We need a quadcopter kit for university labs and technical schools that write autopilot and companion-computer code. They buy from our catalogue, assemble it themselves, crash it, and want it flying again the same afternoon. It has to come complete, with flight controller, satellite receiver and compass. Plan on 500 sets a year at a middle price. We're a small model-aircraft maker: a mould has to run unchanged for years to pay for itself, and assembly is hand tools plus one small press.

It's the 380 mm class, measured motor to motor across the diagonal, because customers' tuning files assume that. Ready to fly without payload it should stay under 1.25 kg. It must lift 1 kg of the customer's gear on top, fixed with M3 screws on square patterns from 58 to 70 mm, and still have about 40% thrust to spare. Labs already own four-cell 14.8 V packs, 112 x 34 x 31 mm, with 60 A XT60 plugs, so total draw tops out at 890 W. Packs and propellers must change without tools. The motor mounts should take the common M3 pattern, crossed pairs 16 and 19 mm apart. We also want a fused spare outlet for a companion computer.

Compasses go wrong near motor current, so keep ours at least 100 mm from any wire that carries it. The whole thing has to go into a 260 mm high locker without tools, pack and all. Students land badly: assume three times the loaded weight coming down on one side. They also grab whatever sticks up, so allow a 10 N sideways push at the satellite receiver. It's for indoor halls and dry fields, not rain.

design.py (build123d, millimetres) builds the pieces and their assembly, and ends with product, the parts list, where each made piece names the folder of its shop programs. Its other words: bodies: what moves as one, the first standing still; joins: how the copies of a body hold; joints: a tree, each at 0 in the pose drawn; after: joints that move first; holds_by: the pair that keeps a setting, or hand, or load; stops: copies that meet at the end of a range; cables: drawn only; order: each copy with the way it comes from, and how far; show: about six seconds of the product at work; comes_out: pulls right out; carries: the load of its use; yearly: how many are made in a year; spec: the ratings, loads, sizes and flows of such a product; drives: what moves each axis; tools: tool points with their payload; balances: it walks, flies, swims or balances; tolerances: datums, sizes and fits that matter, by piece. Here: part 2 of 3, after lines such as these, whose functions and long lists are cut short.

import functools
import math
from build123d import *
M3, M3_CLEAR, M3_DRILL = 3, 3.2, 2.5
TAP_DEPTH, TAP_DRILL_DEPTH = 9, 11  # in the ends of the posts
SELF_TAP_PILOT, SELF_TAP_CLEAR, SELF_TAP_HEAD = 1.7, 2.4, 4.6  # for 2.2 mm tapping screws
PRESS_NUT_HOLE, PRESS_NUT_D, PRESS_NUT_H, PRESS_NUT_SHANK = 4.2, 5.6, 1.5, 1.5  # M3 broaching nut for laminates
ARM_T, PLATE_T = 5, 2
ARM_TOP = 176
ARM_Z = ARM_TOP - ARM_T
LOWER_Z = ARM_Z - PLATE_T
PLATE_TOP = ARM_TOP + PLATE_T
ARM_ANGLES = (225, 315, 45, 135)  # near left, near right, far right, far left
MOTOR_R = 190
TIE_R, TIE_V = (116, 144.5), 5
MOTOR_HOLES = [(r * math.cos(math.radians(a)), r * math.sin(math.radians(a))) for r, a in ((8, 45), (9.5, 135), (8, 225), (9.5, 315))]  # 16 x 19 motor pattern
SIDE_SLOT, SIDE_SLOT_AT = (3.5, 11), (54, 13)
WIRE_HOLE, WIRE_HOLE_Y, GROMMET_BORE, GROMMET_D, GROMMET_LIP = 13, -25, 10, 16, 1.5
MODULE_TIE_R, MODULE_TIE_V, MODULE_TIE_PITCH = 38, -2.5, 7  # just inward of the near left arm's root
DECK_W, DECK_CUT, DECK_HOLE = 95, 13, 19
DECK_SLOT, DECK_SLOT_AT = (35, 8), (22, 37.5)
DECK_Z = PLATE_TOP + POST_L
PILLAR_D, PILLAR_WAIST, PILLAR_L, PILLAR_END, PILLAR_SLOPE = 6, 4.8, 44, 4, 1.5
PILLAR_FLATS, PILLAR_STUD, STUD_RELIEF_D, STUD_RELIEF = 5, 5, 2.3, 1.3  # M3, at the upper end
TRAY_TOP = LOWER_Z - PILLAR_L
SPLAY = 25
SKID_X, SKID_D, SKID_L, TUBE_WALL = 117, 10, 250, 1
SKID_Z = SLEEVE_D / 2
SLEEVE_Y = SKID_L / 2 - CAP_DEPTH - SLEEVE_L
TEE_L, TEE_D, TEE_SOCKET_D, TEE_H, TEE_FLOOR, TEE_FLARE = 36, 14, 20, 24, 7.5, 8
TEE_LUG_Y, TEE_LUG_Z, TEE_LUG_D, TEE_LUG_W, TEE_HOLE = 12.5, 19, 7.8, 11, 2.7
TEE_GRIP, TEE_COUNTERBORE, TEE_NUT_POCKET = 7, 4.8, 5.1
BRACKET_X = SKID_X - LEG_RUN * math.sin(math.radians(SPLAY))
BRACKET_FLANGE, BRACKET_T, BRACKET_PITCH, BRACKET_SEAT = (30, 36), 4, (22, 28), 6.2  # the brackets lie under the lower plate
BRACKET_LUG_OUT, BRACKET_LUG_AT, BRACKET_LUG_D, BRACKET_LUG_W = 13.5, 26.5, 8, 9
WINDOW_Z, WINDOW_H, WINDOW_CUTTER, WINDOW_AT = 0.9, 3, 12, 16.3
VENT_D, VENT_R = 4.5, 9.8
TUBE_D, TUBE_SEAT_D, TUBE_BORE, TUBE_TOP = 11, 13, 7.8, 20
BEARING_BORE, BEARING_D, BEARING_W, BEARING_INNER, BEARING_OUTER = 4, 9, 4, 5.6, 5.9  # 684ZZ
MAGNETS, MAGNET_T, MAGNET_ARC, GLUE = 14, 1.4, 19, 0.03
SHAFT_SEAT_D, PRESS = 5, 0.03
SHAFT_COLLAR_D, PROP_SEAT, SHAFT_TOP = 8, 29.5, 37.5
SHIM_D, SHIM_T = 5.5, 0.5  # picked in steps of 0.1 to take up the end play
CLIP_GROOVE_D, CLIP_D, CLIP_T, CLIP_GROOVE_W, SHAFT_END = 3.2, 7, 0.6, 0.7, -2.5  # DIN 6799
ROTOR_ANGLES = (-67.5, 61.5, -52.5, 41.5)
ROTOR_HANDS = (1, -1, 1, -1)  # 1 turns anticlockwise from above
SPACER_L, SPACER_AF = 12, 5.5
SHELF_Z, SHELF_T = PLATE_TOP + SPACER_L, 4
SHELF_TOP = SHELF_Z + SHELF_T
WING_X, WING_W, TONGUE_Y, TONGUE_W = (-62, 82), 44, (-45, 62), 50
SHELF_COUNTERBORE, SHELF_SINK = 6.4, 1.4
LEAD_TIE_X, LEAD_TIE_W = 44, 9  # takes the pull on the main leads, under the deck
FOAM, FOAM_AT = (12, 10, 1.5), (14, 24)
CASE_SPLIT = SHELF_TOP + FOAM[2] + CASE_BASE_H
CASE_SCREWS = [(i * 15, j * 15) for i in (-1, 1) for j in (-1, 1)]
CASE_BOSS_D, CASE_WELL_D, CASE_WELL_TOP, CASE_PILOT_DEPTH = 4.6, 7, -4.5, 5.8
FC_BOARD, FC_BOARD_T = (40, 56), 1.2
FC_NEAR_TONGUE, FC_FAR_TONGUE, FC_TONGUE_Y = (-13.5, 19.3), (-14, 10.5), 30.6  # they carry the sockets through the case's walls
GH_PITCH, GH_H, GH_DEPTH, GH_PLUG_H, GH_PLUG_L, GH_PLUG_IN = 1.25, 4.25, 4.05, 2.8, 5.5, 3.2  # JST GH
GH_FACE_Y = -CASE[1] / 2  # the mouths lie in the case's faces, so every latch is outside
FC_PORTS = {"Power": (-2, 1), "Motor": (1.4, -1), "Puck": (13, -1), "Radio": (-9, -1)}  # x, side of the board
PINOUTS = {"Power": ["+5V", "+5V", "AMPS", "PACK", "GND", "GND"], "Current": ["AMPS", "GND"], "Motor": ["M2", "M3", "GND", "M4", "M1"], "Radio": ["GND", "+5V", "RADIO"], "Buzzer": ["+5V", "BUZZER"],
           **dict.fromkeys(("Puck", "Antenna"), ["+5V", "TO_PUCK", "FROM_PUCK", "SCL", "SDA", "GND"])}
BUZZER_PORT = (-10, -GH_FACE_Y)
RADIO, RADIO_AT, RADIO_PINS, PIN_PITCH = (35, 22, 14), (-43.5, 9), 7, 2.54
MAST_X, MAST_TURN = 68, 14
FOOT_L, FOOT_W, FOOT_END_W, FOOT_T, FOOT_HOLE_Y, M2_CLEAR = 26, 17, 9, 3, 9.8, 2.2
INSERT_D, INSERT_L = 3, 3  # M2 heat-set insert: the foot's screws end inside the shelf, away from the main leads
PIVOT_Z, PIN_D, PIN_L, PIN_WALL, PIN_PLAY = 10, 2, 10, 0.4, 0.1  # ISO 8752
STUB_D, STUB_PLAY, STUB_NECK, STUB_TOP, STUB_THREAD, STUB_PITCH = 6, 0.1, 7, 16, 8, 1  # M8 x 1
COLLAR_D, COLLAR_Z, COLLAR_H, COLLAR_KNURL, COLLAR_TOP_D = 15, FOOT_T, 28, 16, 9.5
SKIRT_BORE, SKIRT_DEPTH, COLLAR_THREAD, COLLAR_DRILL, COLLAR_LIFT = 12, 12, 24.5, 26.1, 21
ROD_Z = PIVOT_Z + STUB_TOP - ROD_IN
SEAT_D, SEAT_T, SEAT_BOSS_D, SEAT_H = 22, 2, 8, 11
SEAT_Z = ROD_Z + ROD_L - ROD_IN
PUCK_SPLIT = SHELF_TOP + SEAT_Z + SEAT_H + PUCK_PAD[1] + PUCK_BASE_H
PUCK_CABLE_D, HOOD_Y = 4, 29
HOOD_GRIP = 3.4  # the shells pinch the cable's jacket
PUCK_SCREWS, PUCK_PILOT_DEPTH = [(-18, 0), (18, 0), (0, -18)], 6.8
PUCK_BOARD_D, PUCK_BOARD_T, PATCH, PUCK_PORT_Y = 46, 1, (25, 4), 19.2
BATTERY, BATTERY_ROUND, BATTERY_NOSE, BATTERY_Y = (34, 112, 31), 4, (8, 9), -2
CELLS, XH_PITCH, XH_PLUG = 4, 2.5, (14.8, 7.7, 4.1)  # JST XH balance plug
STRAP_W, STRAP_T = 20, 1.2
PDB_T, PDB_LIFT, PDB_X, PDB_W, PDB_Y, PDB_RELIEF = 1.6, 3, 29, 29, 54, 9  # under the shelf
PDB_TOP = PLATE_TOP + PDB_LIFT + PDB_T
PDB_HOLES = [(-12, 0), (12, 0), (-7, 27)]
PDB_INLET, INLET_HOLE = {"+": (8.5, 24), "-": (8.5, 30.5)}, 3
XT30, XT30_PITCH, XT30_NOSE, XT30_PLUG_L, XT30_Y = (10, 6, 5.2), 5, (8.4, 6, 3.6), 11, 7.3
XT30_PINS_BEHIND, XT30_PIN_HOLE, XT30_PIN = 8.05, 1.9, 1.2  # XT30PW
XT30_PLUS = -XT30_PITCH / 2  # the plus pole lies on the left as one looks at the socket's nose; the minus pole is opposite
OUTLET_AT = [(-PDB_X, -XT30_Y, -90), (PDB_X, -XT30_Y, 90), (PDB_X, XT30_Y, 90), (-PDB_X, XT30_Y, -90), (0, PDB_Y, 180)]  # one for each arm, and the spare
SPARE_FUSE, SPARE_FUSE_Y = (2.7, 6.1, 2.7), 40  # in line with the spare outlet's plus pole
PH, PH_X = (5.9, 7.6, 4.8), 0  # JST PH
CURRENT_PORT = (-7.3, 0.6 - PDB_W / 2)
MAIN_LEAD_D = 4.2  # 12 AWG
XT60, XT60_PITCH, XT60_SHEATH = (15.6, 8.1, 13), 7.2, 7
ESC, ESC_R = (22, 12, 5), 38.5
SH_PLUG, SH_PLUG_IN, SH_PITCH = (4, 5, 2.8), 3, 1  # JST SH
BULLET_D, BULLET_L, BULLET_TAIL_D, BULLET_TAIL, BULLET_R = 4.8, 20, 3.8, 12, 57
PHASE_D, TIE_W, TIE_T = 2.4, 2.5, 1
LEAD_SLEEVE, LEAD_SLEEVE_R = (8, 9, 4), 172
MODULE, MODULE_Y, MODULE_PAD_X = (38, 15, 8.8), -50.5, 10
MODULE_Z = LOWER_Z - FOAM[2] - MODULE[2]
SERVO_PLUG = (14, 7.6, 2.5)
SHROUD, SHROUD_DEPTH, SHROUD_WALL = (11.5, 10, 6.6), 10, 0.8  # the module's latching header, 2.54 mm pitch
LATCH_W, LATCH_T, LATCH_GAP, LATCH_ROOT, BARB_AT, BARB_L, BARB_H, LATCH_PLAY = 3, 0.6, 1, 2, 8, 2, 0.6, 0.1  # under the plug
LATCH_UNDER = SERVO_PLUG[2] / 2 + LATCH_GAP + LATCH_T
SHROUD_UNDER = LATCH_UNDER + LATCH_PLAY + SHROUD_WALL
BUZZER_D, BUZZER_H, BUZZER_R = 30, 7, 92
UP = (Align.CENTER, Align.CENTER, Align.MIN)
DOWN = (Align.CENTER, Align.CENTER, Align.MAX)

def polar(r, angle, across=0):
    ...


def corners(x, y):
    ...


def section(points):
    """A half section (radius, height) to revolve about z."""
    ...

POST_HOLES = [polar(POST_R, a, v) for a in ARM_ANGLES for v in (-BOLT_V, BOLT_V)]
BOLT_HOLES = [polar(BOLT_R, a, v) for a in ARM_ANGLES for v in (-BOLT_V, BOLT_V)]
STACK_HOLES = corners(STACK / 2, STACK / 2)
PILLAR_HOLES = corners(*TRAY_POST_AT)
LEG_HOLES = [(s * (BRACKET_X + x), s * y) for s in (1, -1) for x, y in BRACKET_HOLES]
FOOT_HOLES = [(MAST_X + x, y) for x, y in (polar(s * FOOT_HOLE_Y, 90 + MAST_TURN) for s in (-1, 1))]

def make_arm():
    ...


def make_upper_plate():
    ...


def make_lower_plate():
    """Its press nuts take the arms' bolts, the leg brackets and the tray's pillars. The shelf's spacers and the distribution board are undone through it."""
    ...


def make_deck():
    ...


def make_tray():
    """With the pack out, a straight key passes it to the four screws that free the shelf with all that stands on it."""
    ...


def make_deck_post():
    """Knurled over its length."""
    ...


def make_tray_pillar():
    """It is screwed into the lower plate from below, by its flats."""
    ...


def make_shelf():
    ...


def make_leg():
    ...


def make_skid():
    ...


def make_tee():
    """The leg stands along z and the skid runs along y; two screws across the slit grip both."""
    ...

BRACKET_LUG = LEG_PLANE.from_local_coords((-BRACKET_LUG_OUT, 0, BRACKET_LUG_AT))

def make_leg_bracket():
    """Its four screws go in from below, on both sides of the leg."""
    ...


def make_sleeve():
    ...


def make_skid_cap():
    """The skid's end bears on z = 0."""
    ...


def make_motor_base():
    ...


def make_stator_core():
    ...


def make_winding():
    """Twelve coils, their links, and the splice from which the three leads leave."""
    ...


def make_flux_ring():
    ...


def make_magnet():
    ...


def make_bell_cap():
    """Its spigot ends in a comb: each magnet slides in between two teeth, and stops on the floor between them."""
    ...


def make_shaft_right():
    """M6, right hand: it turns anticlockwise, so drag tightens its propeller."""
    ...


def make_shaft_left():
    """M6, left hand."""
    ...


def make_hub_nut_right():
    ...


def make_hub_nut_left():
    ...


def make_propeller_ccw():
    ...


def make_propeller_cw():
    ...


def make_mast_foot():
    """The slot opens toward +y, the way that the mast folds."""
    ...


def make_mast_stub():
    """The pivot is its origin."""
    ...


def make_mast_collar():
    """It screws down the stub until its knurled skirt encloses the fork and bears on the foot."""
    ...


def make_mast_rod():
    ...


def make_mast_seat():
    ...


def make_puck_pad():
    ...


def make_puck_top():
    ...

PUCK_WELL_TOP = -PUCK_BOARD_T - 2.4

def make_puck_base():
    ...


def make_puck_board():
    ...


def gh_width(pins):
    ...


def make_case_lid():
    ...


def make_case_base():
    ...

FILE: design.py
def make_foam_pad():
    with BuildPart() as pad:
        with BuildSketch():
            RectangleRounded(FOAM[0], FOAM[1], 1)
        extrude(amount=FOAM[2])
    return pad.part


def make_controller_board():
    with BuildPart() as board:
        with BuildSketch() as plan:
            Rectangle(*FC_BOARD)
            for (left, right), side in ((FC_NEAR_TONGUE, -1), (FC_FAR_TONGUE, 1)):
                with Locations(((left + right) / 2, side * FC_TONGUE_Y / 2)):
                    Rectangle(right - left, FC_TONGUE_Y)
            fillet(plan.vertices().filter_by(lambda v: v.X < 0 or v.Y > 0), 0.8)
        extrude(amount=FC_BOARD_T)
        with Locations(*CASE_SCREWS):
            Hole(SELF_TAP_CLEAR / 2)
    return board.part


def make_distribution_board():
    with BuildPart() as board:
        with BuildSketch():
            RectangleRounded(2 * PDB_X, PDB_W, 1)
            with Locations((0, PDB_Y / 2)):
                RectangleRounded(PDB_W, PDB_Y, 1)
            with Locations(*STACK_HOLES):
                Circle(PDB_RELIEF / 2, mode=Mode.SUBTRACT)
        extrude(amount=PDB_T)
        with Locations(*PDB_HOLES):
            Hole(M3_CLEAR / 2)
        with Locations(*PDB_INLET.values()):
            Hole(INLET_HOLE / 2)
        with Locations(*[Pos(x, y) * Rot(0, 0, turn) for x, y, turn in OUTLET_AT]):
            with Locations((-XT30_PITCH / 2, XT30_PINS_BEHIND), (XT30_PITCH / 2, XT30_PINS_BEHIND)):
                Hole(XT30_PIN_HOLE / 2)
    return board.part


# ================================================================ Bought parts
def make_socket_screw(d, length):
    """ISO 4762."""
    head, key = {2.5: (4.5, 2), 3: (5.5, 2.5)}[d]
    with BuildPart() as screw:
        revolve(section([(0, -length), (0.38 * d, -length), (d / 2, 0.12 * d - length), (d / 2, 0), (head / 2, 0), (head / 2, 0.9 * d), (head / 2 - 0.08 * d, d), (0, d)]), Axis.Z)
        with BuildSketch(Plane.XY.offset(d)):
            RegularPolygon(key / 2, 6, major_radius=False)
        extrude(amount=-0.55 * d, mode=Mode.SUBTRACT)
    return screw.part


def round_head(d, length, head, height, crown, point):
    with BuildPart() as screw:
        with BuildSketch(Plane.XZ):
            with BuildLine():
                Polyline((crown / 2, height), (0, height), (0, -length), (point[0] / 2, -length), (d / 2, point[1] - length), (d / 2, 0), (head / 2, 0), (head / 2, 0.2 * height))
                SagittaArc((head / 2, 0.2 * height), (crown / 2, height), -0.12 * height)
            make_face()
        revolve(axis=Axis.Z)
    return screw.part


def make_button_screw(length):
    """ISO 7380, M3."""
    with BuildPart() as screw:
        add(round_head(M3, length, 5.7, 1.65, 2.6, (2.3, 0.36)))
        with BuildSketch(Plane.XY.offset(1.65)):
            RegularPolygon(1, 6, major_radius=False)
        extrude(amount=-1, mode=Mode.SUBTRACT)
    return screw.part


def make_pan_screw(d, length, head, height, point):
    """ISO 7045, and the tapping screws."""
    with BuildPart() as screw:
        add(round_head(d, length, head, height, 0.62 * head, point))
        with BuildSketch(Plane.XY.offset(height)):
            Rectangle(0.5 * head, 0.5)
            Rectangle(0.5, 0.5 * head)
        extrude(amount=-0.55 * height, mode=Mode.SUBTRACT)
    return screw.part


def make_nut(d, flats, height, collar=0):
    with BuildPart() as nut:
        with BuildSketch():
            RegularPolygon(flats / 2, 6, major_radius=False)
        extrude(amount=height)
        if collar:
            with Locations((0, 0, height)):
                Cone(flats / 2 - 0.15, flats / 2 - 0.55, collar, align=UP)
        Hole(d / 2)
    return nut.part


def make_ring(outside, bore, height, z=0):
    with BuildPart() as ring:
        revolve(section([(bore / 2, z), (outside / 2, z), (outside / 2, z + height), (bore / 2, z + height)]), Axis.Z)
    return ring.part


def make_outer_ring():
    with BuildPart() as ring:
        add(make_ring(BEARING_D, BEARING_OUTER, BEARING_W))
        chamfer(ring.edges().filter_by(GeomType.CIRCLE).group_by(SortBy.RADIUS)[-1], 0.3)
    return ring.part


def make_clip():
    """DIN 6799, open toward +x."""
    with BuildPart() as clip:
        with BuildSketch():
            Circle(CLIP_D / 2)
            Circle(CLIP_GROOVE_D / 2, mode=Mode.SUBTRACT)
            Rectangle(CLIP_D, 0.85 * CLIP_GROOVE_D, align=(Align.MIN, Align.CENTER), mode=Mode.SUBTRACT)
        extrude(amount=CLIP_T)
    return clip.part


def make_pin():
    """A slotted spring pin, as it sits in its hole."""
    r, bore = (PIN_D + PRESS) / 2, PIN_D / 2 - PIN_WALL
    with BuildPart() as pin:
        revolve(section([(bore, 0), (r - 0.2, 0), (r, 0.4), (r, PIN_L - 0.4), (r - 0.2, PIN_L), (bore, PIN_L)]), Axis.Z, 350)
    return pin.part


def make_press_nut():
    """Its body stands on z = 0; its knurled shank is drawn as it sits in the plate, which the screw draws it against."""
    shank = (PRESS_NUT_HOLE + PRESS) / 2
    with BuildPart() as nut:
        revolve(section([(M3 / 2, -PRESS_NUT_SHANK), (shank - 0.2, -PRESS_NUT_SHANK), (shank, 0.2 - PRESS_NUT_SHANK), (shank, 0), (PRESS_NUT_D / 2, 0), (PRESS_NUT_D / 2, PRESS_NUT_H), (M3 / 2, PRESS_NUT_H)]), Axis.Z)
    return nut.part


def make_grommet():
    """The plate lies in its groove, from z = 0 up."""
    bore, groove, flange, top = GROMMET_BORE / 2, WIRE_HOLE / 2, GROMMET_D / 2, PLATE_T + GROMMET_LIP
    with BuildPart() as grommet:
        revolve(section([(bore, -GROMMET_LIP), (groove, -GROMMET_LIP), (flange, -0.5), (flange, 0), (groove, 0), (groove, PLATE_T), (flange, PLATE_T), (flange, PLATE_T + 0.5), (groove, top), (bore, top)]), Axis.Z)
    return grommet.part


def make_block(size, edge):
    with BuildPart() as block:
        Box(*size, align=UP)
        fillet(block.edges(), edge)
    return block.part


def make_socket(width, depth, height, room):
    """A wire-to-board socket on z = 0; its mouth is y = 0 and faces -y."""
    with BuildPart() as socket:
        Box(width, depth, height, align=(Align.CENTER, Align.MIN, Align.MIN))
        with Locations((0, 0, height / 2)):
            Box(*room, align=(Align.CENTER, Align.MIN, Align.CENTER), mode=Mode.SUBTRACT)
    return socket.part


def make_plug(height, room, length):
    """The keyed plug in that socket."""
    with BuildPart() as plug:
        with Locations((0, room[1], height / 2)):
            Box(room[0] + PRESS, length, room[2], align=(Align.CENTER, Align.MAX, Align.CENTER))
        with Locations((0, 0, height / 2 + room[2] / 2)):
            Box(0.4 * room[0], 1.2, 0.6, align=(Align.CENTER, Align.MAX, Align.MIN))
    return plug.part


def gh_pair(pins):
    room = (gh_width(pins) - 2, GH_PLUG_IN, GH_PLUG_H)
    return make_socket(gh_width(pins), GH_DEPTH, GH_H, room), make_plug(GH_H, room, GH_PLUG_L)


def keyed(width, height, plus=1):
    """The section of a keyed plug: the square end, on that side along x, is plus, and the bevelled end minus."""
    with BuildSketch() as sketch:
        Rectangle(width, height)
        chamfer(sketch.vertices().group_by(Axis.X)[0 if plus > 0 else -1], 0.3 * height)
    return sketch.sketch


def make_xt30_socket():
    """On z = 0, with its nose toward -y from y = 0."""
    with BuildPart() as socket:
        Box(*XT30, align=(Align.CENTER, Align.MIN, Align.MIN))
        extrude(Plane.XZ.shift_origin((0, 0, XT30[2] / 2)) * keyed(XT30_NOSE[0], XT30_NOSE[2], XT30_PLUS), amount=XT30_NOSE[1])
        with Locations(*[(s * XT30_PITCH / 2, XT30_PINS_BEHIND + XT30_PIN / 2, (XT30[2] + XT30_PIN) / 2) for s in (-1, 1)]):
            Box(XT30_PIN, XT30_PINS_BEHIND + XT30_PIN - XT30[1], XT30_PIN, align=(Align.CENTER, Align.MAX, Align.MAX))
            Box(XT30_PIN, XT30_PIN, XT30[2] / 2 + PDB_T + XT30_PIN, align=(Align.CENTER, Align.MAX, Align.MAX))
    return socket.part


def make_xt30_plug():
    mouth = Plane.XZ.shift_origin((0, 0, XT30[2] / 2))
    with BuildPart() as plug:
        extrude(mouth * keyed(XT30[0], XT30[2], XT30_PLUS), amount=XT30_PLUG_L)
        extrude(mouth * keyed(XT30_NOSE[0] - PRESS, XT30_NOSE[2] - PRESS, XT30_PLUS), amount=XT30_NOSE[1], mode=Mode.SUBTRACT)
    return plug.part


def make_xt60(male):
    """Its leads leave at z = 0, and it mates toward -z."""
    mouth = Plane.XY.offset(-XT60[2]) * keyed(XT60[0] - 2, XT60[1] - 2)
    with BuildPart() as plug:
        extrude(keyed(*XT60[:2]), amount=-XT60[2] if male else 7 - XT60[2])
        extrude(mouth, amount=7, mode=Mode.SUBTRACT if male else Mode.ADD)
        with Locations(*[(s * XT60_PITCH / 2, 0, -XT60[2]) for s in (-1, 1)]):
            Cylinder(1.75, 7, align=UP, mode=Mode.ADD if male else Mode.SUBTRACT)
    return plug.part


def make_xt60_sheath():
    with BuildPart() as sheath:
        with BuildSketch():
            SlotOverall(*XT60[:2])
        extrude(amount=XT60_SHEATH, taper=4)
        with Locations((-XT60_PITCH / 2, 0), (XT60_PITCH / 2, 0)):
            Hole(2.3)
    return sheath.part


def make_speed_controller():
    """About its middle, with the signal socket in its +y side."""
    with BuildPart() as esc:
        Box(*ESC)
        fillet(esc.edges(), 1)
        extrude(Plane.XZ.offset(-ESC[1] / 2) * keyed(SH_PLUG[0] - PRESS, SH_PLUG[2] - PRESS), amount=SH_PLUG_IN, mode=Mode.SUBTRACT)
    return esc.part


def make_signal_plug():
    """Its leads leave at y = 0, and it mates toward -y."""
    with BuildPart() as plug:
        extrude(Plane.XZ * keyed(SH_PLUG[0], SH_PLUG[2]), amount=SH_PLUG[1])
    return plug.part


def make_bullet_joint():
    """A mated pair of 3.5 mm bullets in their sleeves, along z."""
    r, tail, end = BULLET_D / 2, BULLET_TAIL_D / 2, BULLET_L + BULLET_TAIL
    with BuildPart() as joint:
        revolve(section([(0, 0), (r - 0.6, 0), (r, 1), (r, 12), (r - 0.2, 12.3), (r, 12.6), (r, BULLET_L - 1), (tail, BULLET_L), (tail, end - 3), (PHASE_D / 2 + 0.3, end), (0, end)]), Axis.Z)
    return joint.part


def make_lead_sleeve():
    with BuildPart() as sleeve:
        with BuildSketch(Plane.YZ):
            SlotOverall(*LEAD_SLEEVE[1:])
            SlotOverall(3 * PHASE_D + 0.4, PHASE_D + 0.4, mode=Mode.SUBTRACT)
        extrude(amount=LEAD_SLEEVE[0] / 2, both=True)
    return sleeve.part


def make_tie(width, below, above, plate_side, head_side):
    """A cable tie round a room of that width, from below to above z = 0. The plate and the head lie over (1) or under (-1) the leads."""
    with BuildPart() as tie:
        with BuildSketch(Plane.YZ) as loop:
            with Locations((0, (above - below) / 2)):
                Rectangle(width + 2 * TIE_T, above + below + 2 * TIE_T)
            fillet(loop.vertices().group_by(Axis.Y)[0 if plate_side > 0 else -1], 2.6)
            fillet(loop.vertices().group_by(Axis.Y)[-1 if plate_side > 0 else 0], TIE_T)
            with BuildSketch(mode=Mode.SUBTRACT) as room:
                with Locations((0, (above - below) / 2)):
                    Rectangle(width, above + below)
                fillet(room.vertices().group_by(Axis.Y)[0 if plate_side > 0 else -1], 2.6 - TIE_T)
        extrude(amount=TIE_W / 2, both=True)
        with Locations((0, width / 2 - 1.5, above + 2.2 if head_side > 0 else -below - 2.2)):
            Box(4.4, 4.4, 3.6)
    return tie.part


def make_battery():
    """Four cells in shrink wrap; the wrap draws in over the tabs at the near end."""
    with BuildPart() as pack:
        with BuildSketch(Plane.YZ) as side:
            Rectangle(BATTERY[1], BATTERY[2], align=(Align.CENTER, Align.MIN))
            Polygon((-BATTERY[1] / 2, BATTERY[2] - BATTERY_NOSE[1]), (BATTERY_NOSE[0] - BATTERY[1] / 2, BATTERY[2]), (-BATTERY[1] / 2, BATTERY[2]), align=None, mode=Mode.SUBTRACT)
        extrude(amount=BATTERY[0] / 2, both=True)
        fillet(pack.edges(), BATTERY_ROUND)
    return pack.part


def make_battery_end():
    with BuildPart() as end:
        with BuildSketch(Plane.XZ):
            RectangleRounded(27, 17, 8)
        extrude(amount=0.4)
    return end.part


def make_balance_plug():
    """Its leads leave at y = 0, and it mates toward -y."""
    with BuildPart() as plug:
        Box(*XH_PLUG, align=(Align.CENTER, Align.MAX, Align.CENTER))
        with Locations((0, -XH_PLUG[1], 0)):
            with GridLocations(XH_PITCH, 0, CELLS + 1, 1):
                Box(1, 4, 1, align=(Align.CENTER, Align.MIN, Align.CENTER), mode=Mode.SUBTRACT)
        with Locations(*[(s * 1.5 * XH_PITCH, -1, XH_PLUG[2] / 2) for s in (-1, 1)]):
            Box(0.9, XH_PLUG[1] - 2, 0.7, align=(Align.CENTER, Align.MAX, Align.MIN))
    return plug.part


def make_strap():
    with BuildPart() as strap:
        with BuildSketch(Plane.XZ) as loop:
            with Locations((0, -PLATE_T)):
                Rectangle(BATTERY[0], BATTERY[2] + PLATE_T, align=(Align.CENTER, Align.MIN))
            fillet(loop.vertices().group_by(Axis.Y)[-1], BATTERY_ROUND)
            inside = loop.sketch_local.face()
            offset(amount=STRAP_T)
            add(inside, mode=Mode.SUBTRACT)
        extrude(amount=STRAP_W / 2, both=True)
    return strap.part


def make_module_socket():
    """The plug's nose stops at x = 0. The channel for the latch keys the plug, and the window under it takes the barb."""
    mouth = (Align.MIN, Align.CENTER, Align.MIN)
    with BuildPart() as socket:
        with Locations((-SHROUD_DEPTH, 0, -SHROUD_UNDER)):
            Box(*SHROUD, align=mouth)
        with Locations((-SHROUD_DEPTH, 0, -SERVO_PLUG[2] / 2)):
            Box(SHROUD_DEPTH, *SERVO_PLUG[1:], align=mouth, mode=Mode.SUBTRACT)
        with Locations((-SHROUD_DEPTH, 0, -LATCH_UNDER - LATCH_PLAY)):
            Box(SHROUD_DEPTH, LATCH_W + 2 * LATCH_PLAY, LATCH_UNDER, align=mouth, mode=Mode.SUBTRACT)
        with Locations((-BARB_AT, 0, -SHROUD_UNDER)):
            Box(BARB_L + 2 * LATCH_PLAY, LATCH_W + 2 * LATCH_PLAY, SHROUD_UNDER, align=mouth, mode=Mode.SUBTRACT)
    return socket.part


def make_module_plug():
    """Its nose is x = 0. A finger lifts the latch's tail to free it."""
    tail, top, arm = -SERVO_PLUG[0], -SERVO_PLUG[2] / 2, LATCH_T - LATCH_UNDER
    with BuildPart() as plug:
        Box(*SERVO_PLUG, align=(Align.MAX, Align.CENTER, Align.CENTER))
        with BuildSketch(Plane.XZ):
            Polygon((0, top), (-LATCH_ROOT, top), (-LATCH_ROOT, arm), (tail, arm), (tail, -LATCH_UNDER), (-BARB_AT, -LATCH_UNDER), (-BARB_AT, -LATCH_UNDER - BARB_H),
                    (BARB_L - BARB_AT, -LATCH_UNDER), (0, -LATCH_UNDER), align=None)
        extrude(amount=LATCH_W / 2, both=True)
    return plug.part


RADIO_PIN_X = [-RADIO[0] / 2 + 3.5 + PIN_PITCH * k for k in range(RADIO_PINS)]


def make_receiver():
    """Its pins stand in a bay in the near face."""
    with BuildPart() as radio:
        Box(*RADIO, align=UP)
        chamfer(radio.edges().group_by(Axis.Z)[-1], 1.2)
        with Locations((0, -3, RADIO[2])):
            Box(RADIO[0] - 5, 6, 0.6, align=DOWN, mode=Mode.SUBTRACT)
        with BuildSketch(Plane.XZ.offset(RADIO[1] / 2)):
            with Locations((RADIO_PIN_X[0], RADIO[2] / 2)):
                Rectangle(SERVO_PLUG[2], SERVO_PLUG[1])
            with Locations((sum(RADIO_PIN_X[1:]) / (RADIO_PINS - 1), RADIO[2] / 2)):
                Rectangle(PIN_PITCH * (RADIO_PINS - 1) - 0.8, SERVO_PLUG[1] + 1)
            with Locations(*[(x, RADIO[2] / 2 + k * PIN_PITCH) for x in RADIO_PIN_X[1:] for k in (-1, 0, 1)]):
                Rectangle(0.8, 0.8, mode=Mode.SUBTRACT)
        extrude(amount=-10, mode=Mode.SUBTRACT)
    return radio.part


def make_servo_plug():
    with BuildPart() as plug:
        Box(SERVO_PLUG[0], SERVO_PLUG[1] + PRESS, SERVO_PLUG[2], align=(Align.MAX, Align.CENTER, Align.CENTER))
        chamfer(plug.edges().filter_by(Axis.X).group_by(Axis.Z)[0], 0.5)
    return plug.part


def make_buzzer():
    with BuildPart() as buzzer:
        Cylinder(BUZZER_D / 2, BUZZER_H, align=DOWN)
        fillet(buzzer.edges().group_by(Axis.Z)[0], 1.5)
        with Locations((0, 0, -BUZZER_H)):
            Cylinder(3, 2, align=UP, mode=Mode.SUBTRACT)
    return buzzer.part


# ================================================================ Places
FLIP = Rot(180, 0, 0)
ARMS = [Pos(0, 0, ARM_TOP) * Rot(0, 0, a) for a in ARM_ANGLES]
MOTORS = [arm * Pos(MOTOR_R, 0, 0) for arm in ARMS]
ROTORS = [Pos(*polar(MOTOR_R, a), ARM_TOP) * Rot(0, 0, turn) for a, turn in zip(ARM_ANGLES, ROTOR_ANGLES)]
CCW, CW = ([rotor for rotor, hand in zip(ROTORS, ROTOR_HANDS) if hand == h] for h in (1, -1))
SIDES = [Rot(0, 0, 0), Rot(0, 0, 180)]
BRACKETS = [side * Pos(BRACKET_X, 0, LOWER_Z) for side in SIDES]
TEES = [side * Pos(SKID_X, 0, SKID_Z) * Rot(0, -SPLAY, 0) for side in SIDES]
SKID_HALVES = [tee * Rot(-90 * s, 0, 0) for tee in TEES for s in (1, -1)]
TEE_LUGS = [tee * Pos(0, s * TEE_LUG_Y, TEE_LUG_Z) * Rot(0, 90, 0) for tee in TEES for s in (1, -1)]
BRACKET_LUGS = [bracket * Pos(BRACKET_LUG) * Rot(90, 0, 0) for bracket in BRACKETS]
MAST = Pos(MAST_X, 0, SHELF_TOP) * Rot(0, 0, MAST_TURN)
PUCK = Pos(MAST_X, 0, PUCK_SPLIT)
CONTROLLER = Pos(0, 0, CASE_SPLIT)
PORTS = {name: CONTROLLER * Pos(x, GH_FACE_Y, 0 if side > 0 else -FC_BOARD_T) * Rot(0, 90 - 90 * side, 0) for name, (x, side) in FC_PORTS.items()}
PORTS["Buzzer"] = CONTROLLER * Pos(*BUZZER_PORT) * Rot(0, 0, 180)
PORTS["Current"] = Pos(*CURRENT_PORT, PDB_TOP)
PORTS["Antenna"] = PUCK * Pos(0, PUCK_PORT_Y, 0) * Rot(0, 0, 180)
OUTLETS = [Pos(x, y, PDB_TOP) * Rot(0, 0, turn) for x, y, turn in OUTLET_AT]
SMALL_OUTLET = Pos(PH_X, -PDB_W / 2, PDB_TOP)
RADIO_PLUG = Pos(RADIO_AT[0] + RADIO_PIN_X[0], RADIO_AT[1] - RADIO[1] / 2 + 10, SHELF_TOP + RADIO[2] / 2) * Rot(0, 0, 90) * Rot(90, 0, 0)
MODULE_PLUG = Pos(SHROUD_DEPTH - SHROUD[0] - MODULE[0] / 2, MODULE_Y - (MODULE[1] - SHROUD[1]) / 2, MODULE_Z + SHROUD_UNDER)
MODULE_TIE = ARMS[0] * Pos(MODULE_TIE_R, MODULE_TIE_V, LOWER_Z - ARM_TOP)
ESCS = [arm * Pos(ESC_R, 0, PLATE_T + ESC[2] / 2) * Rot(180 * (n % 2), 0, 0) for n, arm in enumerate(ARMS)]  # two lie on their backs, so each signal socket faces away from the XT30 plugs
SIGNAL_PLUGS = [esc * Pos(0, ESC[1] / 2 - SH_PLUG_IN + SH_PLUG[1], 0) for esc in ESCS]
MAIN_PLUG = Pos(78.5, -12, 167) * Rot(14, 8, 0) * Rot(0, 0, 232)
PACK_SOCKET = Pos(42, 42, 150) * Rot(-90, 0, 0)
BALANCE_PLUG = Pos(-BATTERY[0] / 2 - 12, 50, 150) * Rot(0, 90, 0)
DECK_TIE = Pos(3, (DECK_W / 2 + DECK_SLOT_AT[1] + DECK_SLOT[1] / 2) / 2, DECK_Z)
DECK_SCREWS = [0, 1, 4, 5]  # the posts at the near left and far right corners carry the deck's screws
PH_ROOM = (4.7, 5, 3.4)

if __name__ == "__main__":
    arm, deck_post, pillar, leg, skid, tee, bracket, sleeve, skid_cap = make_arm(), make_deck_post(), make_tray_pillar(), make_leg(), make_skid(), make_tee(), make_leg_bracket(), make_sleeve(), make_skid_cap()
    base, winding, ring, magnet, bell, clip = make_motor_base(), make_winding(), make_flux_ring(), make_magnet(), make_bell_cap(), make_clip()
    shaft_right, shaft_left, nut_right, nut_left = make_shaft_right(), make_shaft_left(), make_hub_nut_right(), make_hub_nut_left()
    outer, inner, shim = make_outer_ring(), make_ring(BEARING_INNER, BEARING_BORE, BEARING_W), make_ring(SHIM_D, BEARING_BORE + 0.1, SHIM_T)
    cap_screw = {length: make_socket_screw(M3, length) for length in (12, 14, 16)}
    button = {length: make_button_screw(length) for length in (8, 12)}
    tee_screw, foot_screw = make_socket_screw(2.5, 10), make_pan_screw(2, 6, 4, 1.6, (1.5, 0.24))
    tapping, grommet = make_pan_screw(2.2, 9.5, 4.2, 1.8, (0.4, 1.76)), make_grommet()
    lock_nut, tee_nut, press_nut = make_nut(M3, 5.5, 2.4, 1.6), make_nut(2.5, 5, 2, 0.75), make_press_nut()
    spacer, collet, insert = make_nut(M3, SPACER_AF, SPACER_L), make_ring(6, M3_CLEAR, PDB_LIFT), make_ring(INSERT_D, 2, INSERT_L, -INSERT_L)
    gh = {pins: gh_pair(pins) for pins in (2, 3, 5, 6)}
    xt30_socket, xt30_plug, sheath, signal_plug, foam = make_xt30_socket(), make_xt30_plug(), make_xt60_sheath(), make_signal_plug(), make_foam_pad()
    esc, bullet, lead_sleeve, arm_tie = make_speed_controller(), make_bullet_joint(), make_lead_sleeve(), make_tie(2 * TIE_V - TIE_T, ARM_T, PHASE_D + 0.2, -1, -1)
    assembly = Compound(children=[
        Pos(0, 0, LOWER_Z) * make_lower_plate(),  # Lower plate-1
        Pos(0, 0, ARM_TOP) * make_upper_plate(),  # Upper plate-1
        *[Pos(0, WIRE_HOLE_Y, z) * grommet for z in (LOWER_Z, ARM_TOP)],  # Grommet
        *[place * Pos(0, 0, -ARM_T) * arm for place in ARMS],  # Arm
        *[Pos(x, y, PLATE_TOP) * cap_screw[12] for x, y in BOLT_HOLES],  # Arm bolt
        *[Pos(x, y, LOWER_Z) * FLIP * press_nut for x, y in BOLT_HOLES],  # Arm nut
        *[Pos(x, y, PLATE_TOP) * deck_post for x, y in POST_HOLES],  # Deck post
        *[Pos(x, y, LOWER_Z) * FLIP * cap_screw[16] for x, y in POST_HOLES],  # Post screw
        Pos(0, 0, DECK_Z) * make_deck(),  # Deck-1
        *[Pos(*POST_HOLES[k], DECK_Z + PLATE_T) * button[8] for k in DECK_SCREWS],  # Deck screw
        *[Pos(x, y, LOWER_Z) * FLIP * pillar for x, y in PILLAR_HOLES],  # Tray pillar
        *[Pos(x, y, ARM_Z) * press_nut for x, y in PILLAR_HOLES],  # Pillar nut
        Pos(0, 0, TRAY_TOP - PLATE_T) * make_tray(),  # Tray-1
        *[Pos(x, y, TRAY_TOP - PLATE_T) * FLIP * button[8] for x, y in PILLAR_HOLES],  # Tray screw
        *[place * bracket for place in BRACKETS],  # Leg bracket
        *[Pos(x, y, ARM_Z) * press_nut for x, y in LEG_HOLES],  # Bracket nut
        *[Pos(x, y, LOWER_Z - BRACKET_T) * FLIP * button[8] for x, y in LEG_HOLES],  # Bracket screw
        *[place * Pos(0, 0, BRACKET_LUG_W / 2) * cap_screw[14] for place in BRACKET_LUGS],  # Pinch screw
        *[place * Pos(0, 0, -BRACKET_LUG_W / 2) * FLIP * Rot(0, 0, 30) * lock_nut for place in BRACKET_LUGS],  # Pinch nut
        *[place * Pos(0, 0, TEE_FLOOR) * leg for place in TEES],  # Leg
        *[place * tee for place in TEES],  # Tee
        *[place * Pos(0, 0, TEE_GRIP / 2) * tee_screw for place in TEE_LUGS],  # Tee screw
        *[place * Pos(0, 0, -TEE_GRIP / 2) * FLIP * tee_nut for place in TEE_LUGS],  # Tee nut

        *[place * Pos(0, SKID_L / 2, 0) * Rot(90, 0, 0) * skid for place in TEES],  # Skid
        *[place * Pos(0, 0, SLEEVE_Y) * sleeve for place in SKID_HALVES],  # Sleeve
        *[place * Pos(0, 0, SKID_L / 2) * skid_cap for place in SKID_HALVES],  # Skid cap
        *[place * base for place in MOTORS],  # Motor base
        *[place * Pos(x, y, -ARM_T) * FLIP * button[8] for place in MOTORS for x, y in MOTOR_HOLES],  # Motor screw
        *[place * make_stator_core() for place in MOTORS],  # Stator core
        *[place * winding for place in MOTORS],  # Winding
        *[place * Pos(0, 0, z) * outer for place in MOTORS for z in (0, TUBE_TOP - BEARING_W)],  # Bearing outer ring
        *[place * Pos(0, 0, z) * inner for place in MOTORS for z in (0, TUBE_TOP - BEARING_W)],  # Bearing inner ring
        *[place * ring for place in ROTORS],  # Flux ring
        *[place * Rot(0, 0, 360 / MAGNETS * k) * magnet for place in ROTORS for k in range(0, MAGNETS, 2)],  # Magnet north
        *[place * Rot(0, 0, 360 / MAGNETS * k) * magnet for place in ROTORS for k in range(1, MAGNETS, 2)],  # Magnet south
        *[place * bell for place in ROTORS],  # Bell cap
        *[place * shaft_right for place in CCW],  # Shaft right
        *[place * shaft_left for place in CW],  # Shaft left
        *[place * Pos(0, 0, -SHIM_T) * shim for place in ROTORS],  # Shim
        *[place * Pos(0, 0, -SHIM_T - CLIP_T) * clip for place in ROTORS],  # Clip
        *[place * Pos(0, 0, PROP_SEAT) * nut_right for place in CCW],  # Hub nut right
        *[place * Pos(0, 0, PROP_SEAT) * nut_left for place in CW],  # Hub nut left
        *[place * Pos(0, 0, PROP_SEAT) * make_propeller_ccw() for place in CCW],  # Propeller CCW
        *[place * Pos(0, 0, PROP_SEAT) * make_propeller_cw() for place in CW],  # Propeller CW
        *[place * Pos(LEAD_SLEEVE_R, 0, WINDOW_Z + WINDOW_H / 2) * lead_sleeve for place in ARMS],  # Lead sleeve
        *[place * Pos(r, 0, 0) * arm_tie for place in ARMS for r in TIE_R],  # Arm tie
        *[place * Pos(BULLET_R, k * BULLET_D, PLATE_T + BULLET_D / 2) * Rot(0, 90, 0) * bullet for place in ARMS for k in (-1, 0, 1)],  # Bullet joint
        *[place * esc for place in ESCS],  # Speed controller
        *[place * signal_plug for place in SIGNAL_PLUGS],  # Signal plug
        Pos(0, 0, PDB_TOP - PDB_T) * make_distribution_board(),  # Distribution board-1
        *[Pos(x, y, PLATE_TOP) * collet for x, y in PDB_HOLES],  # Board spacer
        *[Pos(x, y, PDB_TOP) * button[12] for x, y in PDB_HOLES],  # Board screw
        *[Pos(x, y, ARM_TOP) * FLIP * lock_nut for x, y in PDB_HOLES],  # Board nut
        *[place * xt30_socket for place in OUTLETS],  # XT30 socket
        Pos(-XT30_PLUS, SPARE_FUSE_Y, PDB_TOP) * make_block(SPARE_FUSE, 0.2),  # Spare fuse-1
        *[place * xt30_plug for place in OUTLETS[:4]],  # XT30 plug
        SMALL_OUTLET * make_socket(*PH, PH_ROOM),  # PH socket-1
        SMALL_OUTLET * make_plug(PH[2], PH_ROOM, 6.8),  # PH plug-1
        MAIN_PLUG * make_xt60(True),  # Main plug-1
        MAIN_PLUG * sheath,  # Main sheath-1
        *[Pos(x, y, PLATE_TOP) * spacer for x, y in STACK_HOLES],  # Shelf spacer
        *[Pos(x, y, ARM_TOP) * FLIP * button[8] for x, y in STACK_HOLES],  # Spacer screw
        Pos(0, 0, SHELF_Z) * make_shelf(),  # Shelf-1
        *[Pos(x, y, SHELF_TOP - SHELF_SINK) * button[8] for x, y in STACK_HOLES],  # Shelf screw
        *[Pos(x, y, SHELF_TOP) * foam for x, y in corners(*FOAM_AT)],  # Foam pad
        *[Pos(s * MODULE_PAD_X, MODULE_Y, LOWER_Z - FOAM[2]) * foam for s in (-1, 1)],  # Module pad
        CONTROLLER * make_case_base(),  # Case base-1
        CONTROLLER * Pos(0, 0, -FC_BOARD_T) * make_controller_board(),  # Controller board-1
        CONTROLLER * make_case_lid(),  # Case lid-1
        *[CONTROLLER * Pos(x, y, CASE_WELL_TOP) * FLIP * tapping for x, y in CASE_SCREWS],  # Case screw
        *[PORTS[name] * gh[6][0] for name in ("Power", "Puck", "Antenna")],  # GH6 socket
        *[PORTS[name] * gh[6][1] for name in ("Power", "Puck", "Antenna")],  # GH6 plug
        PORTS["Motor"] * gh[5][0],  # GH5 socket-1
        PORTS["Motor"] * gh[5][1],  # GH5 plug-1
        PORTS["Radio"] * gh[3][0],  # GH3 socket-1
        PORTS["Radio"] * gh[3][1],  # GH3 plug-1
        *[PORTS[name] * gh[2][0] for name in ("Buzzer", "Current")],  # GH2 socket
        *[PORTS[name] * gh[2][1] for name in ("Buzzer", "Current")],  # GH2 plug
        Pos(*RADIO_AT, SHELF_TOP) * make_receiver(),  # Receiver-1
        RADIO_PLUG * make_servo_plug(),  # Servo plug-1
        Pos(0, MODULE_Y, MODULE_Z) * make_block(MODULE, 1),  # Power module-1
        MODULE_PLUG * make_module_socket(),  # Module socket-1
        MODULE_PLUG * make_module_plug(),  # Module plug-1
        MODULE_TIE * make_tie(MODULE_TIE_PITCH - TIE_T, 1.6, PLATE_T, 1, -1),  # Module tie-1
        ARMS[3] * Pos(BUZZER_R, 0, -ARM_T) * make_buzzer(),  # Buzzer-1
        MAST * make_mast_foot(),  # Mast foot-1
        *[Pos(x, y, SHELF_TOP + FOOT_T) * foot_screw for x, y in FOOT_HOLES],  # Foot screw
        *[Pos(x, y, SHELF_TOP) * insert for x, y in FOOT_HOLES],  # Foot insert
        MAST * Pos(-PIN_L / 2, 0, PIVOT_Z) * Rot(0, 90, 0) * make_pin(),  # Mast pin-1
        MAST * Pos(0, 0, PIVOT_Z) * make_mast_stub(),  # Mast stub-1
        MAST * Pos(0, 0, COLLAR_Z) * make_mast_collar(),  # Mast collar-1
        MAST * Pos(0, 0, ROD_Z) * make_mast_rod(),  # Mast rod-1
        MAST * Pos(0, 0, SEAT_Z) * make_mast_seat(),  # Mast seat-1
        MAST * Pos(0, 0, SEAT_Z + SEAT_H) * make_puck_pad(),  # Puck pad-1
        PUCK * make_puck_base(),  # Puck base-1
        PUCK * Pos(0, 0, -PUCK_BOARD_T) * make_puck_board(),  # Puck board-1
        PUCK * make_block((PATCH[0], PATCH[0], PATCH[1]), 0.4),  # Patch antenna-1
        PUCK * make_puck_top(),  # Puck top-1
        *[PUCK * Pos(x, y, PUCK_WELL_TOP) * FLIP * tapping for x, y in PUCK_SCREWS],  # Puck screw
        DECK_TIE * make_tie(DECK_W / 2 - DECK_SLOT_AT[1] - DECK_SLOT[1] / 2, PUCK_CABLE_D + 0.4, PLATE_T, 1, 1),  # Deck tie-1
        Pos(LEAD_TIE_X, (WING_W - LEAD_TIE_W) / 2, SHELF_Z) * make_tie(LEAD_TIE_W, MAIN_LEAD_D + 0.2, SHELF_T, 1, 1),  # Lead tie-1
        Pos(0, BATTERY_Y, TRAY_TOP) * make_battery(),  # Battery-1
        Pos(0, BATTERY_Y - BATTERY[1] / 2, TRAY_TOP + 11) * make_battery_end(),  # Battery end-1
        Pos(0, 0, TRAY_TOP) * make_strap(),  # Strap-1
        PACK_SOCKET * make_xt60(False),  # Pack socket-1
        PACK_SOCKET * sheath,  # Pack sheath-1
        BALANCE_PLUG * make_balance_plug(),  # Balance plug-1
    ])

# ================================================================ Wiring
def point(place, *local):
    return (place * Pos(*local)).position


def heading(place, *local):
    return point(place, *local) - place.position


def wire(d, colour, points, start, end, on=()):
    """A lead through points, leaving along start and arriving along end. A point may come in a list with its own direction; on names the bodies of the first points."""
    held = {k: Vector(p[1]) for k, p in enumerate(points) if isinstance(p, list)}
    points = [Vector(p[0] if isinstance(p, list) else p) for p in points]
    steps = [(b - a).normalized() for a, b in zip(points, points[1:])]
    ways = [Vector(start), *[held.get(k + 1, a + b) for k, (a, b) in enumerate(zip(steps, steps[1:]))], Vector(end)]
    bodies = [*on, *["frame"] * len(points)]
    return {"d": d, "finish": f"{colour} rubber", "through": [[body, [round(v, 2) for v in p], [round(v, 3) for v in way.normalized()]] for body, p, way in zip(bodies, points, ways)]}


def port_pin(name, net=None, nth=0):
    """Where the lead of that net leaves the port's plug; with no net, the middle of the plug."""
    pins = PINOUTS[name]
    return point(PORTS[name], GH_PITCH * (pins.index(net) + nth - (len(pins) - 1) / 2) if net else 0, GH_PLUG_IN - GH_PLUG_L, GH_H / 2)


BLUE, BLACK, ORANGE, RED, YELLOW, WHITE = "#2a62c8", "black", "#e8623a", "#d8342a", "#e6cf45", "light grey"
X, Y, Z = Vector(1, 0, 0), Vector(0, 1, 0), Vector(0, 0, 1)


def arm_wires(n):
    """Three phases from the winding to the bullets and on to the speed controller, and its supply from the XT30 plug."""
    arm, outlet, inward = ARMS[n], OUTLETS[n], heading(ARMS[n], -1, 0, 0)
    lead_z, bullet_z, esc_z, low = WINDOW_Z + WINDOW_H / 2, PLATE_T + BULLET_D / 2, PLATE_T + ESC[2] / 2, PHASE_D / 2 + 0.1
    wires = []
    for k, colour in zip((-1, 0, 1), (BLUE, BLACK, ORANGE)):
        v = k * PHASE_D
        run = [(MOTOR_R - VENT_R - 0.6, v / 2, lead_z), (LEAD_SLEEVE_R + 3, v, lead_z), (LEAD_SLEEVE_R - 5, v, lead_z), (TIE_R[1] + 4, v, low), (TIE_R[0] - 2, v, low), (BULLET_R + BULLET_L + BULLET_TAIL, k * BULLET_D, bullet_z)]
        wires.append(wire(PHASE_D, colour, [[point(arm, *p), inward] for p in run], inward, inward))
        wires.append(wire(PHASE_D, BLUE, [point(arm, BULLET_R, k * BULLET_D, bullet_z), point(arm, ESC_R + ESC[0] / 2, 0.8 * k * BULLET_D, esc_z)], inward, inward))
    sx, sy = (math.copysign(1, v) for v in polar(1, ARM_ANGLES[n]))
    for colour, pole, r, reach, z in ((RED, 1, 31, 56, 184), (BLACK, -1, 35, 53, 180.5)):
        start = point(arm, r, -sx * sy * ESC[1] / 2, esc_z + 1)
        end = point(outlet, pole * XT30_PLUS, -XT30_PLUG_L, XT30[2] / 2)
        turn = (23.5 - abs(end.Y)) / 2
        loop = [[(sx * (reach - turn), sy * 23.5, z), sx * X], [(sx * reach, sy * (23.5 - turn), (z + end.Z) / 2), -sy * Y], [(sx * (reach - turn), end.Y, end.Z), -sx * X]]
        wires.append(wire(2, colour, [start, *loop, end], (sx, -sy * 0.1, 0.2), -sx * X))
    return wires


def signal_wires():
    """One harness from the motor port round the shelf's near edge, with a plug for each speed controller's pulse and ground. The far pairs pass under the distribution board."""
    # the four grounds are spliced into one just behind the port's plug
    wires = []
    for n, (plug, angle) in enumerate(zip(SIGNAL_PLUGS, ARM_ANGLES)):
        sx, sy = (math.copysign(1, v) for v in polar(1, angle))
        for k, colour in enumerate((YELLOW, RED) if sy < 0 else (YELLOW, BLACK)):
            x, pin, low = -3 + sx * (0.5 + k), port_pin("Motor", "GND" if k else f"M{n + 1}"), PLATE_TOP + 1
            drop = [pin, (pin.X - 1, -41, 198.5), (x, -48.5, 192), (x, -47, 183.5)]
            if sy < 0:
                run = [(sx * 9 - 2, -41 + k, 181.5 + k), (sx * 16, -37.5 + k, 181)]
            else:
                run = [(sx * (7 + k) - 1, -37, low), (sx * (10 + k), -25, low), (sx * (6.5 + k), -12, low), (sx * (4 + k), 4, low), (sx * (1 + k), 26, low), (sx * (6 + k), 37 - k, low), (sx * 15, 37.5 - k, low + 0.5)]
            wires.append(wire(1, colour, [*drop, *run, point(plug, (0.5 - k) * SH_PITCH * sy, 0, 0)], -Y, heading(plug, 0, -1, 0)))
    return wires


def supply_wires():
    wires = []
    for k, (colour, pole) in enumerate(((ORANGE, "+"), (BLACK, "-"))):
        s = 2 * k - 1
        x, y = PDB_INLET[pole]
        end = point(MAIN_PLUG, -s * XT60_PITCH / 2, 0, 0)
        over, down = point(MAIN_PLUG, -s * XT60_PITCH / 2, 0, XT60_SHEATH), heading(MAIN_PLUG, 0, 0, -1)
        r = MAIN_LEAD_D / 2
        run = [(x, y, PDB_TOP + r), [(25, 21 + 5 * k, SHELF_Z - r - 0.4), (1, -0.25, 0)], [(LEAD_TIE_X + 1, WING_W / 2 - LEAD_TIE_W / 2 + r * s, SHELF_Z - r - 0.1), (1, -0.1, 0)],
               (61 + 2 * k, 6 + 6 * k, 186.5), [over + Vector(-6, 6.3, 11.3), (1, -1.2, -0.1)], [over, down], end]
        wires.append(wire(MAIN_LEAD_D, colour, run, (1, -0.1, 0.2), down))
        tab, end = (s * 4, BATTERY_Y + BATTERY[1] / 2, 150), point(PACK_SOCKET, -s * XT60_PITCH / 2, 0, 0)
        wires.append(wire(MAIN_LEAD_D, (RED, BLACK)[k], [tab, ((tab[0] + end.X) / 2, 74 - s * 3, 150), [(end.X, 54, 150), -Y], end], Y, -Y))
        # battery voltage to the power module
        outlet = point(SMALL_OUTLET, s, -1.8, PH[2] / 2)
        wires.append(wire(1.3, (RED, BLACK)[k], [outlet, [(2 + 0.8 * s, WIRE_HOLE_Y + 2, 179), -Z], [(2 + 0.8 * s, WIRE_HOLE_Y, 168), -Z], (7 + s, -31 + s, 163), (13 + s, MODULE_Y + MODULE[1] / 2, MODULE_Z + MODULE[2] / 2)], -Y, -Y))
        # the shunt's reading and its ground, from the distribution board to the controller's power port
        start, end = port_pin("Current", PINOUTS["Current"][k]), port_pin("Power", PINOUTS["Current"][k], k)
        wires.append(wire(1, (WHITE, BLACK)[k], [start, (start.X - 0.5, -31, 185.5), (start.X - 0.5, -44, 185.5), (start.X, -49.5, 193), (end.X - 1, -43, 204.5), end], -Y, Y))
    for k, colour in enumerate((BLACK, WHITE, YELLOW, BLUE, RED)):  # one from each end of the row of cells and each joint between them
        end = point(BALANCE_PLUG, XH_PITCH * (k - CELLS / 2), 0, 0)
        tab = Vector(-10, BATTERY_Y + BATTERY[1] / 2, end.Z - 3)
        wires.append(wire(1.3, colour, [tab, [((tab.X + end.X) / 2, tab.Y + 10, end.Z - 1.5), -X], end], Y, -Y))
    for k, (colour, net) in enumerate(((RED, "+5V"), (YELLOW, "PACK"), (BLACK, "GND"))):
        s = k - 1
        start, end = point(MODULE_PLUG, -SERVO_PLUG[0], s * PIN_PITCH, 0), port_pin("Power", net)
        tie = [point(MODULE_TIE, 0, 1.2 * s, -0.7), heading(MODULE_TIE, -1, 0, 0)]
        under = [start, (-41 + 1.5 * s, -47, 163), (-38 + 1.2 * s, -37.5, 164), tie, (-19, -21.5 - 1.2 * s, 165), (-8 + s, WIRE_HOLE_Y - s, 163), *[[(-2.6 + 1.2 * s, WIRE_HOLE_Y, z), Z] for z in (169, 179)]]
        wires.append(wire(1.1, colour, [*under, [(-4 + 1.3 * s, -31, 184.5), -Y], (-5.5 + 1.2 * s, -44, 185), (-4.5 + 1.2 * s, -49.5, 193), (end.X - 1, -43, 203), end], -X, Y))
    return wires


def sensor_wires():
    tie, puck = point(DECK_TIE, 0, 0, -PUCK_CABLE_D / 2 - 0.2), port_pin("Antenna")
    loop = [puck, [(MAST_X, HOOD_Y + 1, PUCK_SPLIT + HOOD_GRIP / 2), Y], (66, 46, 312), (55, 53, 283), (44.5, 58, 259), (30, 58, 237.5), (15, 50, 226.5), tie]
    under_deck = [(-13, 29, tie.Z), (-24, 8, 225), (-26, -14, 223), (-22, -33, 215), (-11, -43, 208), [(1, -47.5, 203), (1, 0, -0.2)], [(13, -35.5, 201), Y], port_pin("Puck")]
    wires = [wire(PUCK_CABLE_D, BLACK, loop + under_deck, Y, Y, on=("mast", "mast"))]
    for k, (colour, net) in enumerate(zip((BLACK, RED, WHITE), PINOUTS["Radio"])):
        start, end = point(RADIO_PLUG, -SERVO_PLUG[0], (k - 1) * PIN_PITCH, 0), port_pin("Radio", net)
        wires.append(wire(1.4 if colour == RED else 1, colour, [start, (-53, -15 + k, start.Z - 0.5), (-41, -22 + k, 199 + k), (-27, -30, 199 + k), [(end.X - 6, -38 + k, 199 + k), X], end], -Y, Y))
    for k, (colour, net) in enumerate(zip((RED, BLACK), PINOUTS["Buzzer"])):
        start, end = port_pin("Buzzer", net), point(ARMS[3], BUZZER_R - BUZZER_D / 2, 1.2 * k, -ARM_T - 4)
        wires.append(wire(1, colour, [start, (-17, 41 + k, 203), (-27 - k, 52, 196), (-30 - k, 62, 183), (-33 - k, 65, 170), (-42, 58 - k, 163), (end.X + 4, end.Y - 2.5, 165), end], Y, heading(ARMS[3], 1, 0.6, 0.2)))
    # the receiver's two aerials: one coiled in front of it, one led between the plates and out under the near right arm
    face = RADIO_AT[1] - RADIO[1] / 2
    coil = [(-35 + 5.5 * math.cos(k * math.pi / 2), face - 5 - 0.9 * k, 201.5 + 5 * math.sin(k * math.pi / 2)) for k in range(1, 13)]
    wires.append(wire(1.1, "white", [(-29, face, 201.5), *coil], (0, -1, 0.6), Z))
    across = [(-45, face + RADIO[1], 200), (-51, 27, 195), (-54, 21, 185), (-54, SIDE_SLOT_AT[1] + 2, 178), (-51, 7, 174), (-30, -1, 173.5), (-12, -7, 173.5), (12, -7, 173.5), (34, -6, 173.5), (57, -21, 173.5), (68, -35, 171), (70, -56, 167.5)]
    wires.append(wire(1.1, WHITE, [*across, (79, -76, 167), (103, -112, 160)], Y, (1, -1.5, -0.3)))
    return wires


# ================================================================ Product
def copies(name, first, count=1):
    return [f"{name}-{k}" for k in range(first, first + count)]


def put(names, way=None, travel=20, **more):
    step = {"put": [names] if isinstance(names, str) else names, **more}
    return {**step, "from": [round(v, 4) for v in way], "travel": travel} if way is not None else step


def handed(n, right, left):
    return f"{right if ROTOR_HANDS[n] > 0 else left}-{n // 2 + 1}"


def magnets(n, poles=("north", "south")):
    return [name for pole in poles for name in copies(f"Magnet {pole}", MAGNETS // 2 * n + 1, MAGNETS // 2)]


def rotor_copies(n):
    return [*[f"{name}-{n + 1}" for name in ("Flux ring", "Bell cap", "Shim", "Clip")], *magnets(n), *copies("Bearing inner ring", 2 * n + 1, 2),
            handed(n, "Shaft right", "Shaft left"), handed(n, "Hub nut right", "Hub nut left"), handed(n, "Propeller CCW", "Propeller CW")]


def motor_joins(n):
    k, shaft = n + 1, handed(n, "Shaft right", "Shaft left")
    return [[f"Stator core-{k}", f"Motor base-{k}", "glue"], [f"Bell cap-{k}", f"Flux ring-{k}", "glue"], [shaft, f"Bell cap-{k}", "press"],
            *[[magnet, f"Flux ring-{k}", "glue"] for magnet in magnets(n)],
            *[[ring, f"Motor base-{k}", "glue"] for ring in copies("Bearing outer ring", 2 * n + 1, 2)],
            *[[ring, shaft, "press"] for ring in copies("Bearing inner ring", 2 * n + 1, 2)],  # light, on the ground journal
            [f"Clip-{k}", shaft, "snap"], [handed(n, "Propeller CCW", "Propeller CW"), handed(n, "Hub nut right", "Hub nut left"), "overmould"],
            [f"Speed controller-{k}", "Upper plate-1", "glue"],  # double-sided tape
            [f"XT30 plug-{k}", f"XT30 socket-{k}", "press"], [f"Signal plug-{k}", f"Speed controller-{k}", "press"],  # their sprung pins hold them
            *[[tie, f"Arm-{k}", "tie"] for tie in copies("Arm tie", 2 * n + 1, 2)]]


def motor_steps(n):
    k = n + 1
    bearing = lambda j: [f"Bearing outer ring-{2 * n + j}", f"Bearing inner ring-{2 * n + j}"]
    # Once its glue has cured, the bell is balanced to G2.5 with epoxy putty in the ring's rim under the magnets; the putty is not drawn
    # A sleeve presses the upper bearing by its inner ring up to the shaft's shoulder. As the bell goes on, that bearing slides into its seat, and the shaft
    # enters the lower one, whose inner ring stands on a hollow anvil: no force goes through the balls.
    return [{"group": f"bell {k}", "steps": [put(f"Flux ring-{k}"), put(f"Bell cap-{k}", Z), put(handed(n, "Shaft right", "Shaft left"), Z, 40), put(bearing(2), -Z, 30),
                                             put(magnets(n, ["north"]), -Z), put(magnets(n, ["south"]), -Z)]},
            {"group": f"motor {k}", "steps": [put(f"Motor base-{k}"), put(bearing(1), -Z), put([f"Stator core-{k}", f"Winding-{k}"], Z, 25), put(f"@bell {k}", Z, 35),
                                              put(f"Shim-{k}", -Z), put(f"Clip-{k}", heading(ROTORS[n], -1, 0, 0))]},
            put(f"@motor {k}", Z), put(copies("Motor screw", 4 * n + 1, 4), -Z), put(f"Lead sleeve-{k}", Z)]


def arm_steps(n):
    """Each further arm slides in between the plates and is bolted at once."""
    lay = [put("Arm-1", Z), put("@upper plate", Z)] if n == 0 else [put(f"Arm-{n + 1}", heading(ARMS[n], 1, 0, 0), 30)]
    return [*lay, put(copies("Arm bolt", 2 * n + 1, 2), Z)]


def gear_steps(n):
    k, tee, lug = n + 1, TEES[n], BRACKET_LUGS[n]
    ends = [heading(tee, 0, s, 0) for s in (1, -1)]
    return [{"group": f"gear {k}", "steps": [put(f"Tee-{k}"), put(f"Skid-{k}", ends[0], SKID_L), put(f"Leg-{k}", heading(tee, 0, 0, 1), 30),
                                             put(copies("Tee screw", 2 * n + 1, 2), heading(tee, 1, 0, 0)), put(copies("Tee nut", 2 * n + 1, 2), heading(tee, -1, 0, 0)),
                                             *[put(f"{name}-{2 * n + j + 1}", way, SKID_L / 2) for name in ("Sleeve", "Skid cap") for j, way in enumerate(ends)]]},
            put(f"@gear {k}", heading(tee, 0, 0, -1), 40), put(f"Pinch screw-{k}", heading(lug, 0, 0, 1)), put(f"Pinch nut-{k}", heading(lug, 0, 0, -1))]


def propeller_steps(n):
    # the propeller is moulded round its nut, balanced on a mandrel by sanding under its heavier blade, and spun onto the shaft by hand
    return [{"group": f"propeller {n + 1}", "steps": [put(handed(n, "Hub nut right", "Hub nut left")), put(handed(n, "Propeller CCW", "Propeller CW"), Z)]}, put(f"@propeller {n + 1}", Z)]


def made(folder, material, finish, **more):
    return {"folder": folder, "material": material, "finish": finish, **more}


def bought(name, finish, material, grams, **more):
    return {"bought": name, "finish": finish, "material": material, "grams": grams, **more}


def standard(name, finish="blackened steel"):
    return {"bought": name, "finish": finish}


def thread(male, d, pitch, z0, z1):
    return [{"male": male, "d": d, "pitch": pitch, "from": [0, 0, z0], "to": [0, 0, z1]}]


CARBON_STOCK = "3K twill carbon and epoxy"
CARBON = "phenolic laminate"
ALUMINIUM, NYLON, CARBON_LOOK, ANODISED, MATT = "aluminium 6061-T6", "PA6-GF30", "#24272b plastic", "#1b1c1f anodised", "#26282c plastic"
STRONG_ALLOY = "aluminium 7075-T6"  # bears the shaft's press fit, and a hand's push on the puck, without yielding
STATOR = "wound stator 2212, 12 slots, 980 rpm/V, 15 A"
PACK = "lithium polymer battery 4S 14.8 V 2200 mAh 35C with XT60 lead and balance lead"
POWER_MODULE = "power module, 2 to 6 cells in, 5.3 V 2.25 A out, with voltage sense and a latching header, sleeved"
ROTOR_NAMES = ["near left rotor", "near right rotor", "far right rotor", "far left rotor"]
KT, RATED_AMPS, PEAK_AMPS, ROTOR_RPM = 0.0097, 15, 26, 9500
MAST_COPIES = ["Mast stub-1", "Mast rod-1", "Mast seat-1", "Puck pad-1", "Puck base-1", "Puck board-1", "Patch antenna-1", "Puck top-1", "GH6 socket-3", "GH6 plug-3", *copies("Puck screw", 1, 3)]
UNSCREWED = 360 * COLLAR_LIFT / STUB_PITCH
SPIN = lambda turns: {name: 360 * turns * hand for name, hand in zip(ROTOR_NAMES, ROTOR_HANDS)}

product = {
    "name": "380 mm carbon development quadcopter",
    "yearly": 500,
    "pieces": {
        "Arm": made("arm", CARBON, CARBON_LOOK),
        "Upper plate": made("upper_plate", CARBON, CARBON_LOOK),
        "Lower plate": made("lower_plate", CARBON, CARBON_LOOK),
        "Deck": made("deck", CARBON, CARBON_LOOK),
        "Tray": made("tray", CARBON, CARBON_LOOK),
        "Deck post": made("deck_post", ALUMINIUM, ANODISED),
        "Tray pillar": made("tray_pillar", ALUMINIUM, ANODISED, threads=thread(True, M3, 0.5, -STUD_RELIEF, -PILLAR_STUD) + thread(False, M3, 0.5, PILLAR_L, PILLAR_L - TAP_DEPTH)),
        "Shelf": made("shelf", "PETG", "#1e2226 plastic"),
        "Leg bracket": made("leg_bracket", NYLON, "black plastic"),
        "Leg": made("leg", CARBON, "#34373b plastic"),
        "Skid": made("skid", ALUMINIUM, ANODISED),  # an end landing would break phenolic tube
        "Tee": made("tee", NYLON, "black plastic"),
        "Sleeve": made("sleeve", "foam", "black rubber"),
        "Skid cap": made("skid_cap", "TPE", "black plastic"),
        "Motor base": made("motor_base", ALUMINIUM, ANODISED),
        "Bell cap": made("bell_cap", STRONG_ALLOY, ANODISED),
        "Flux ring": made("flux_ring", "mild steel S235", "#1b1c1f paint"),
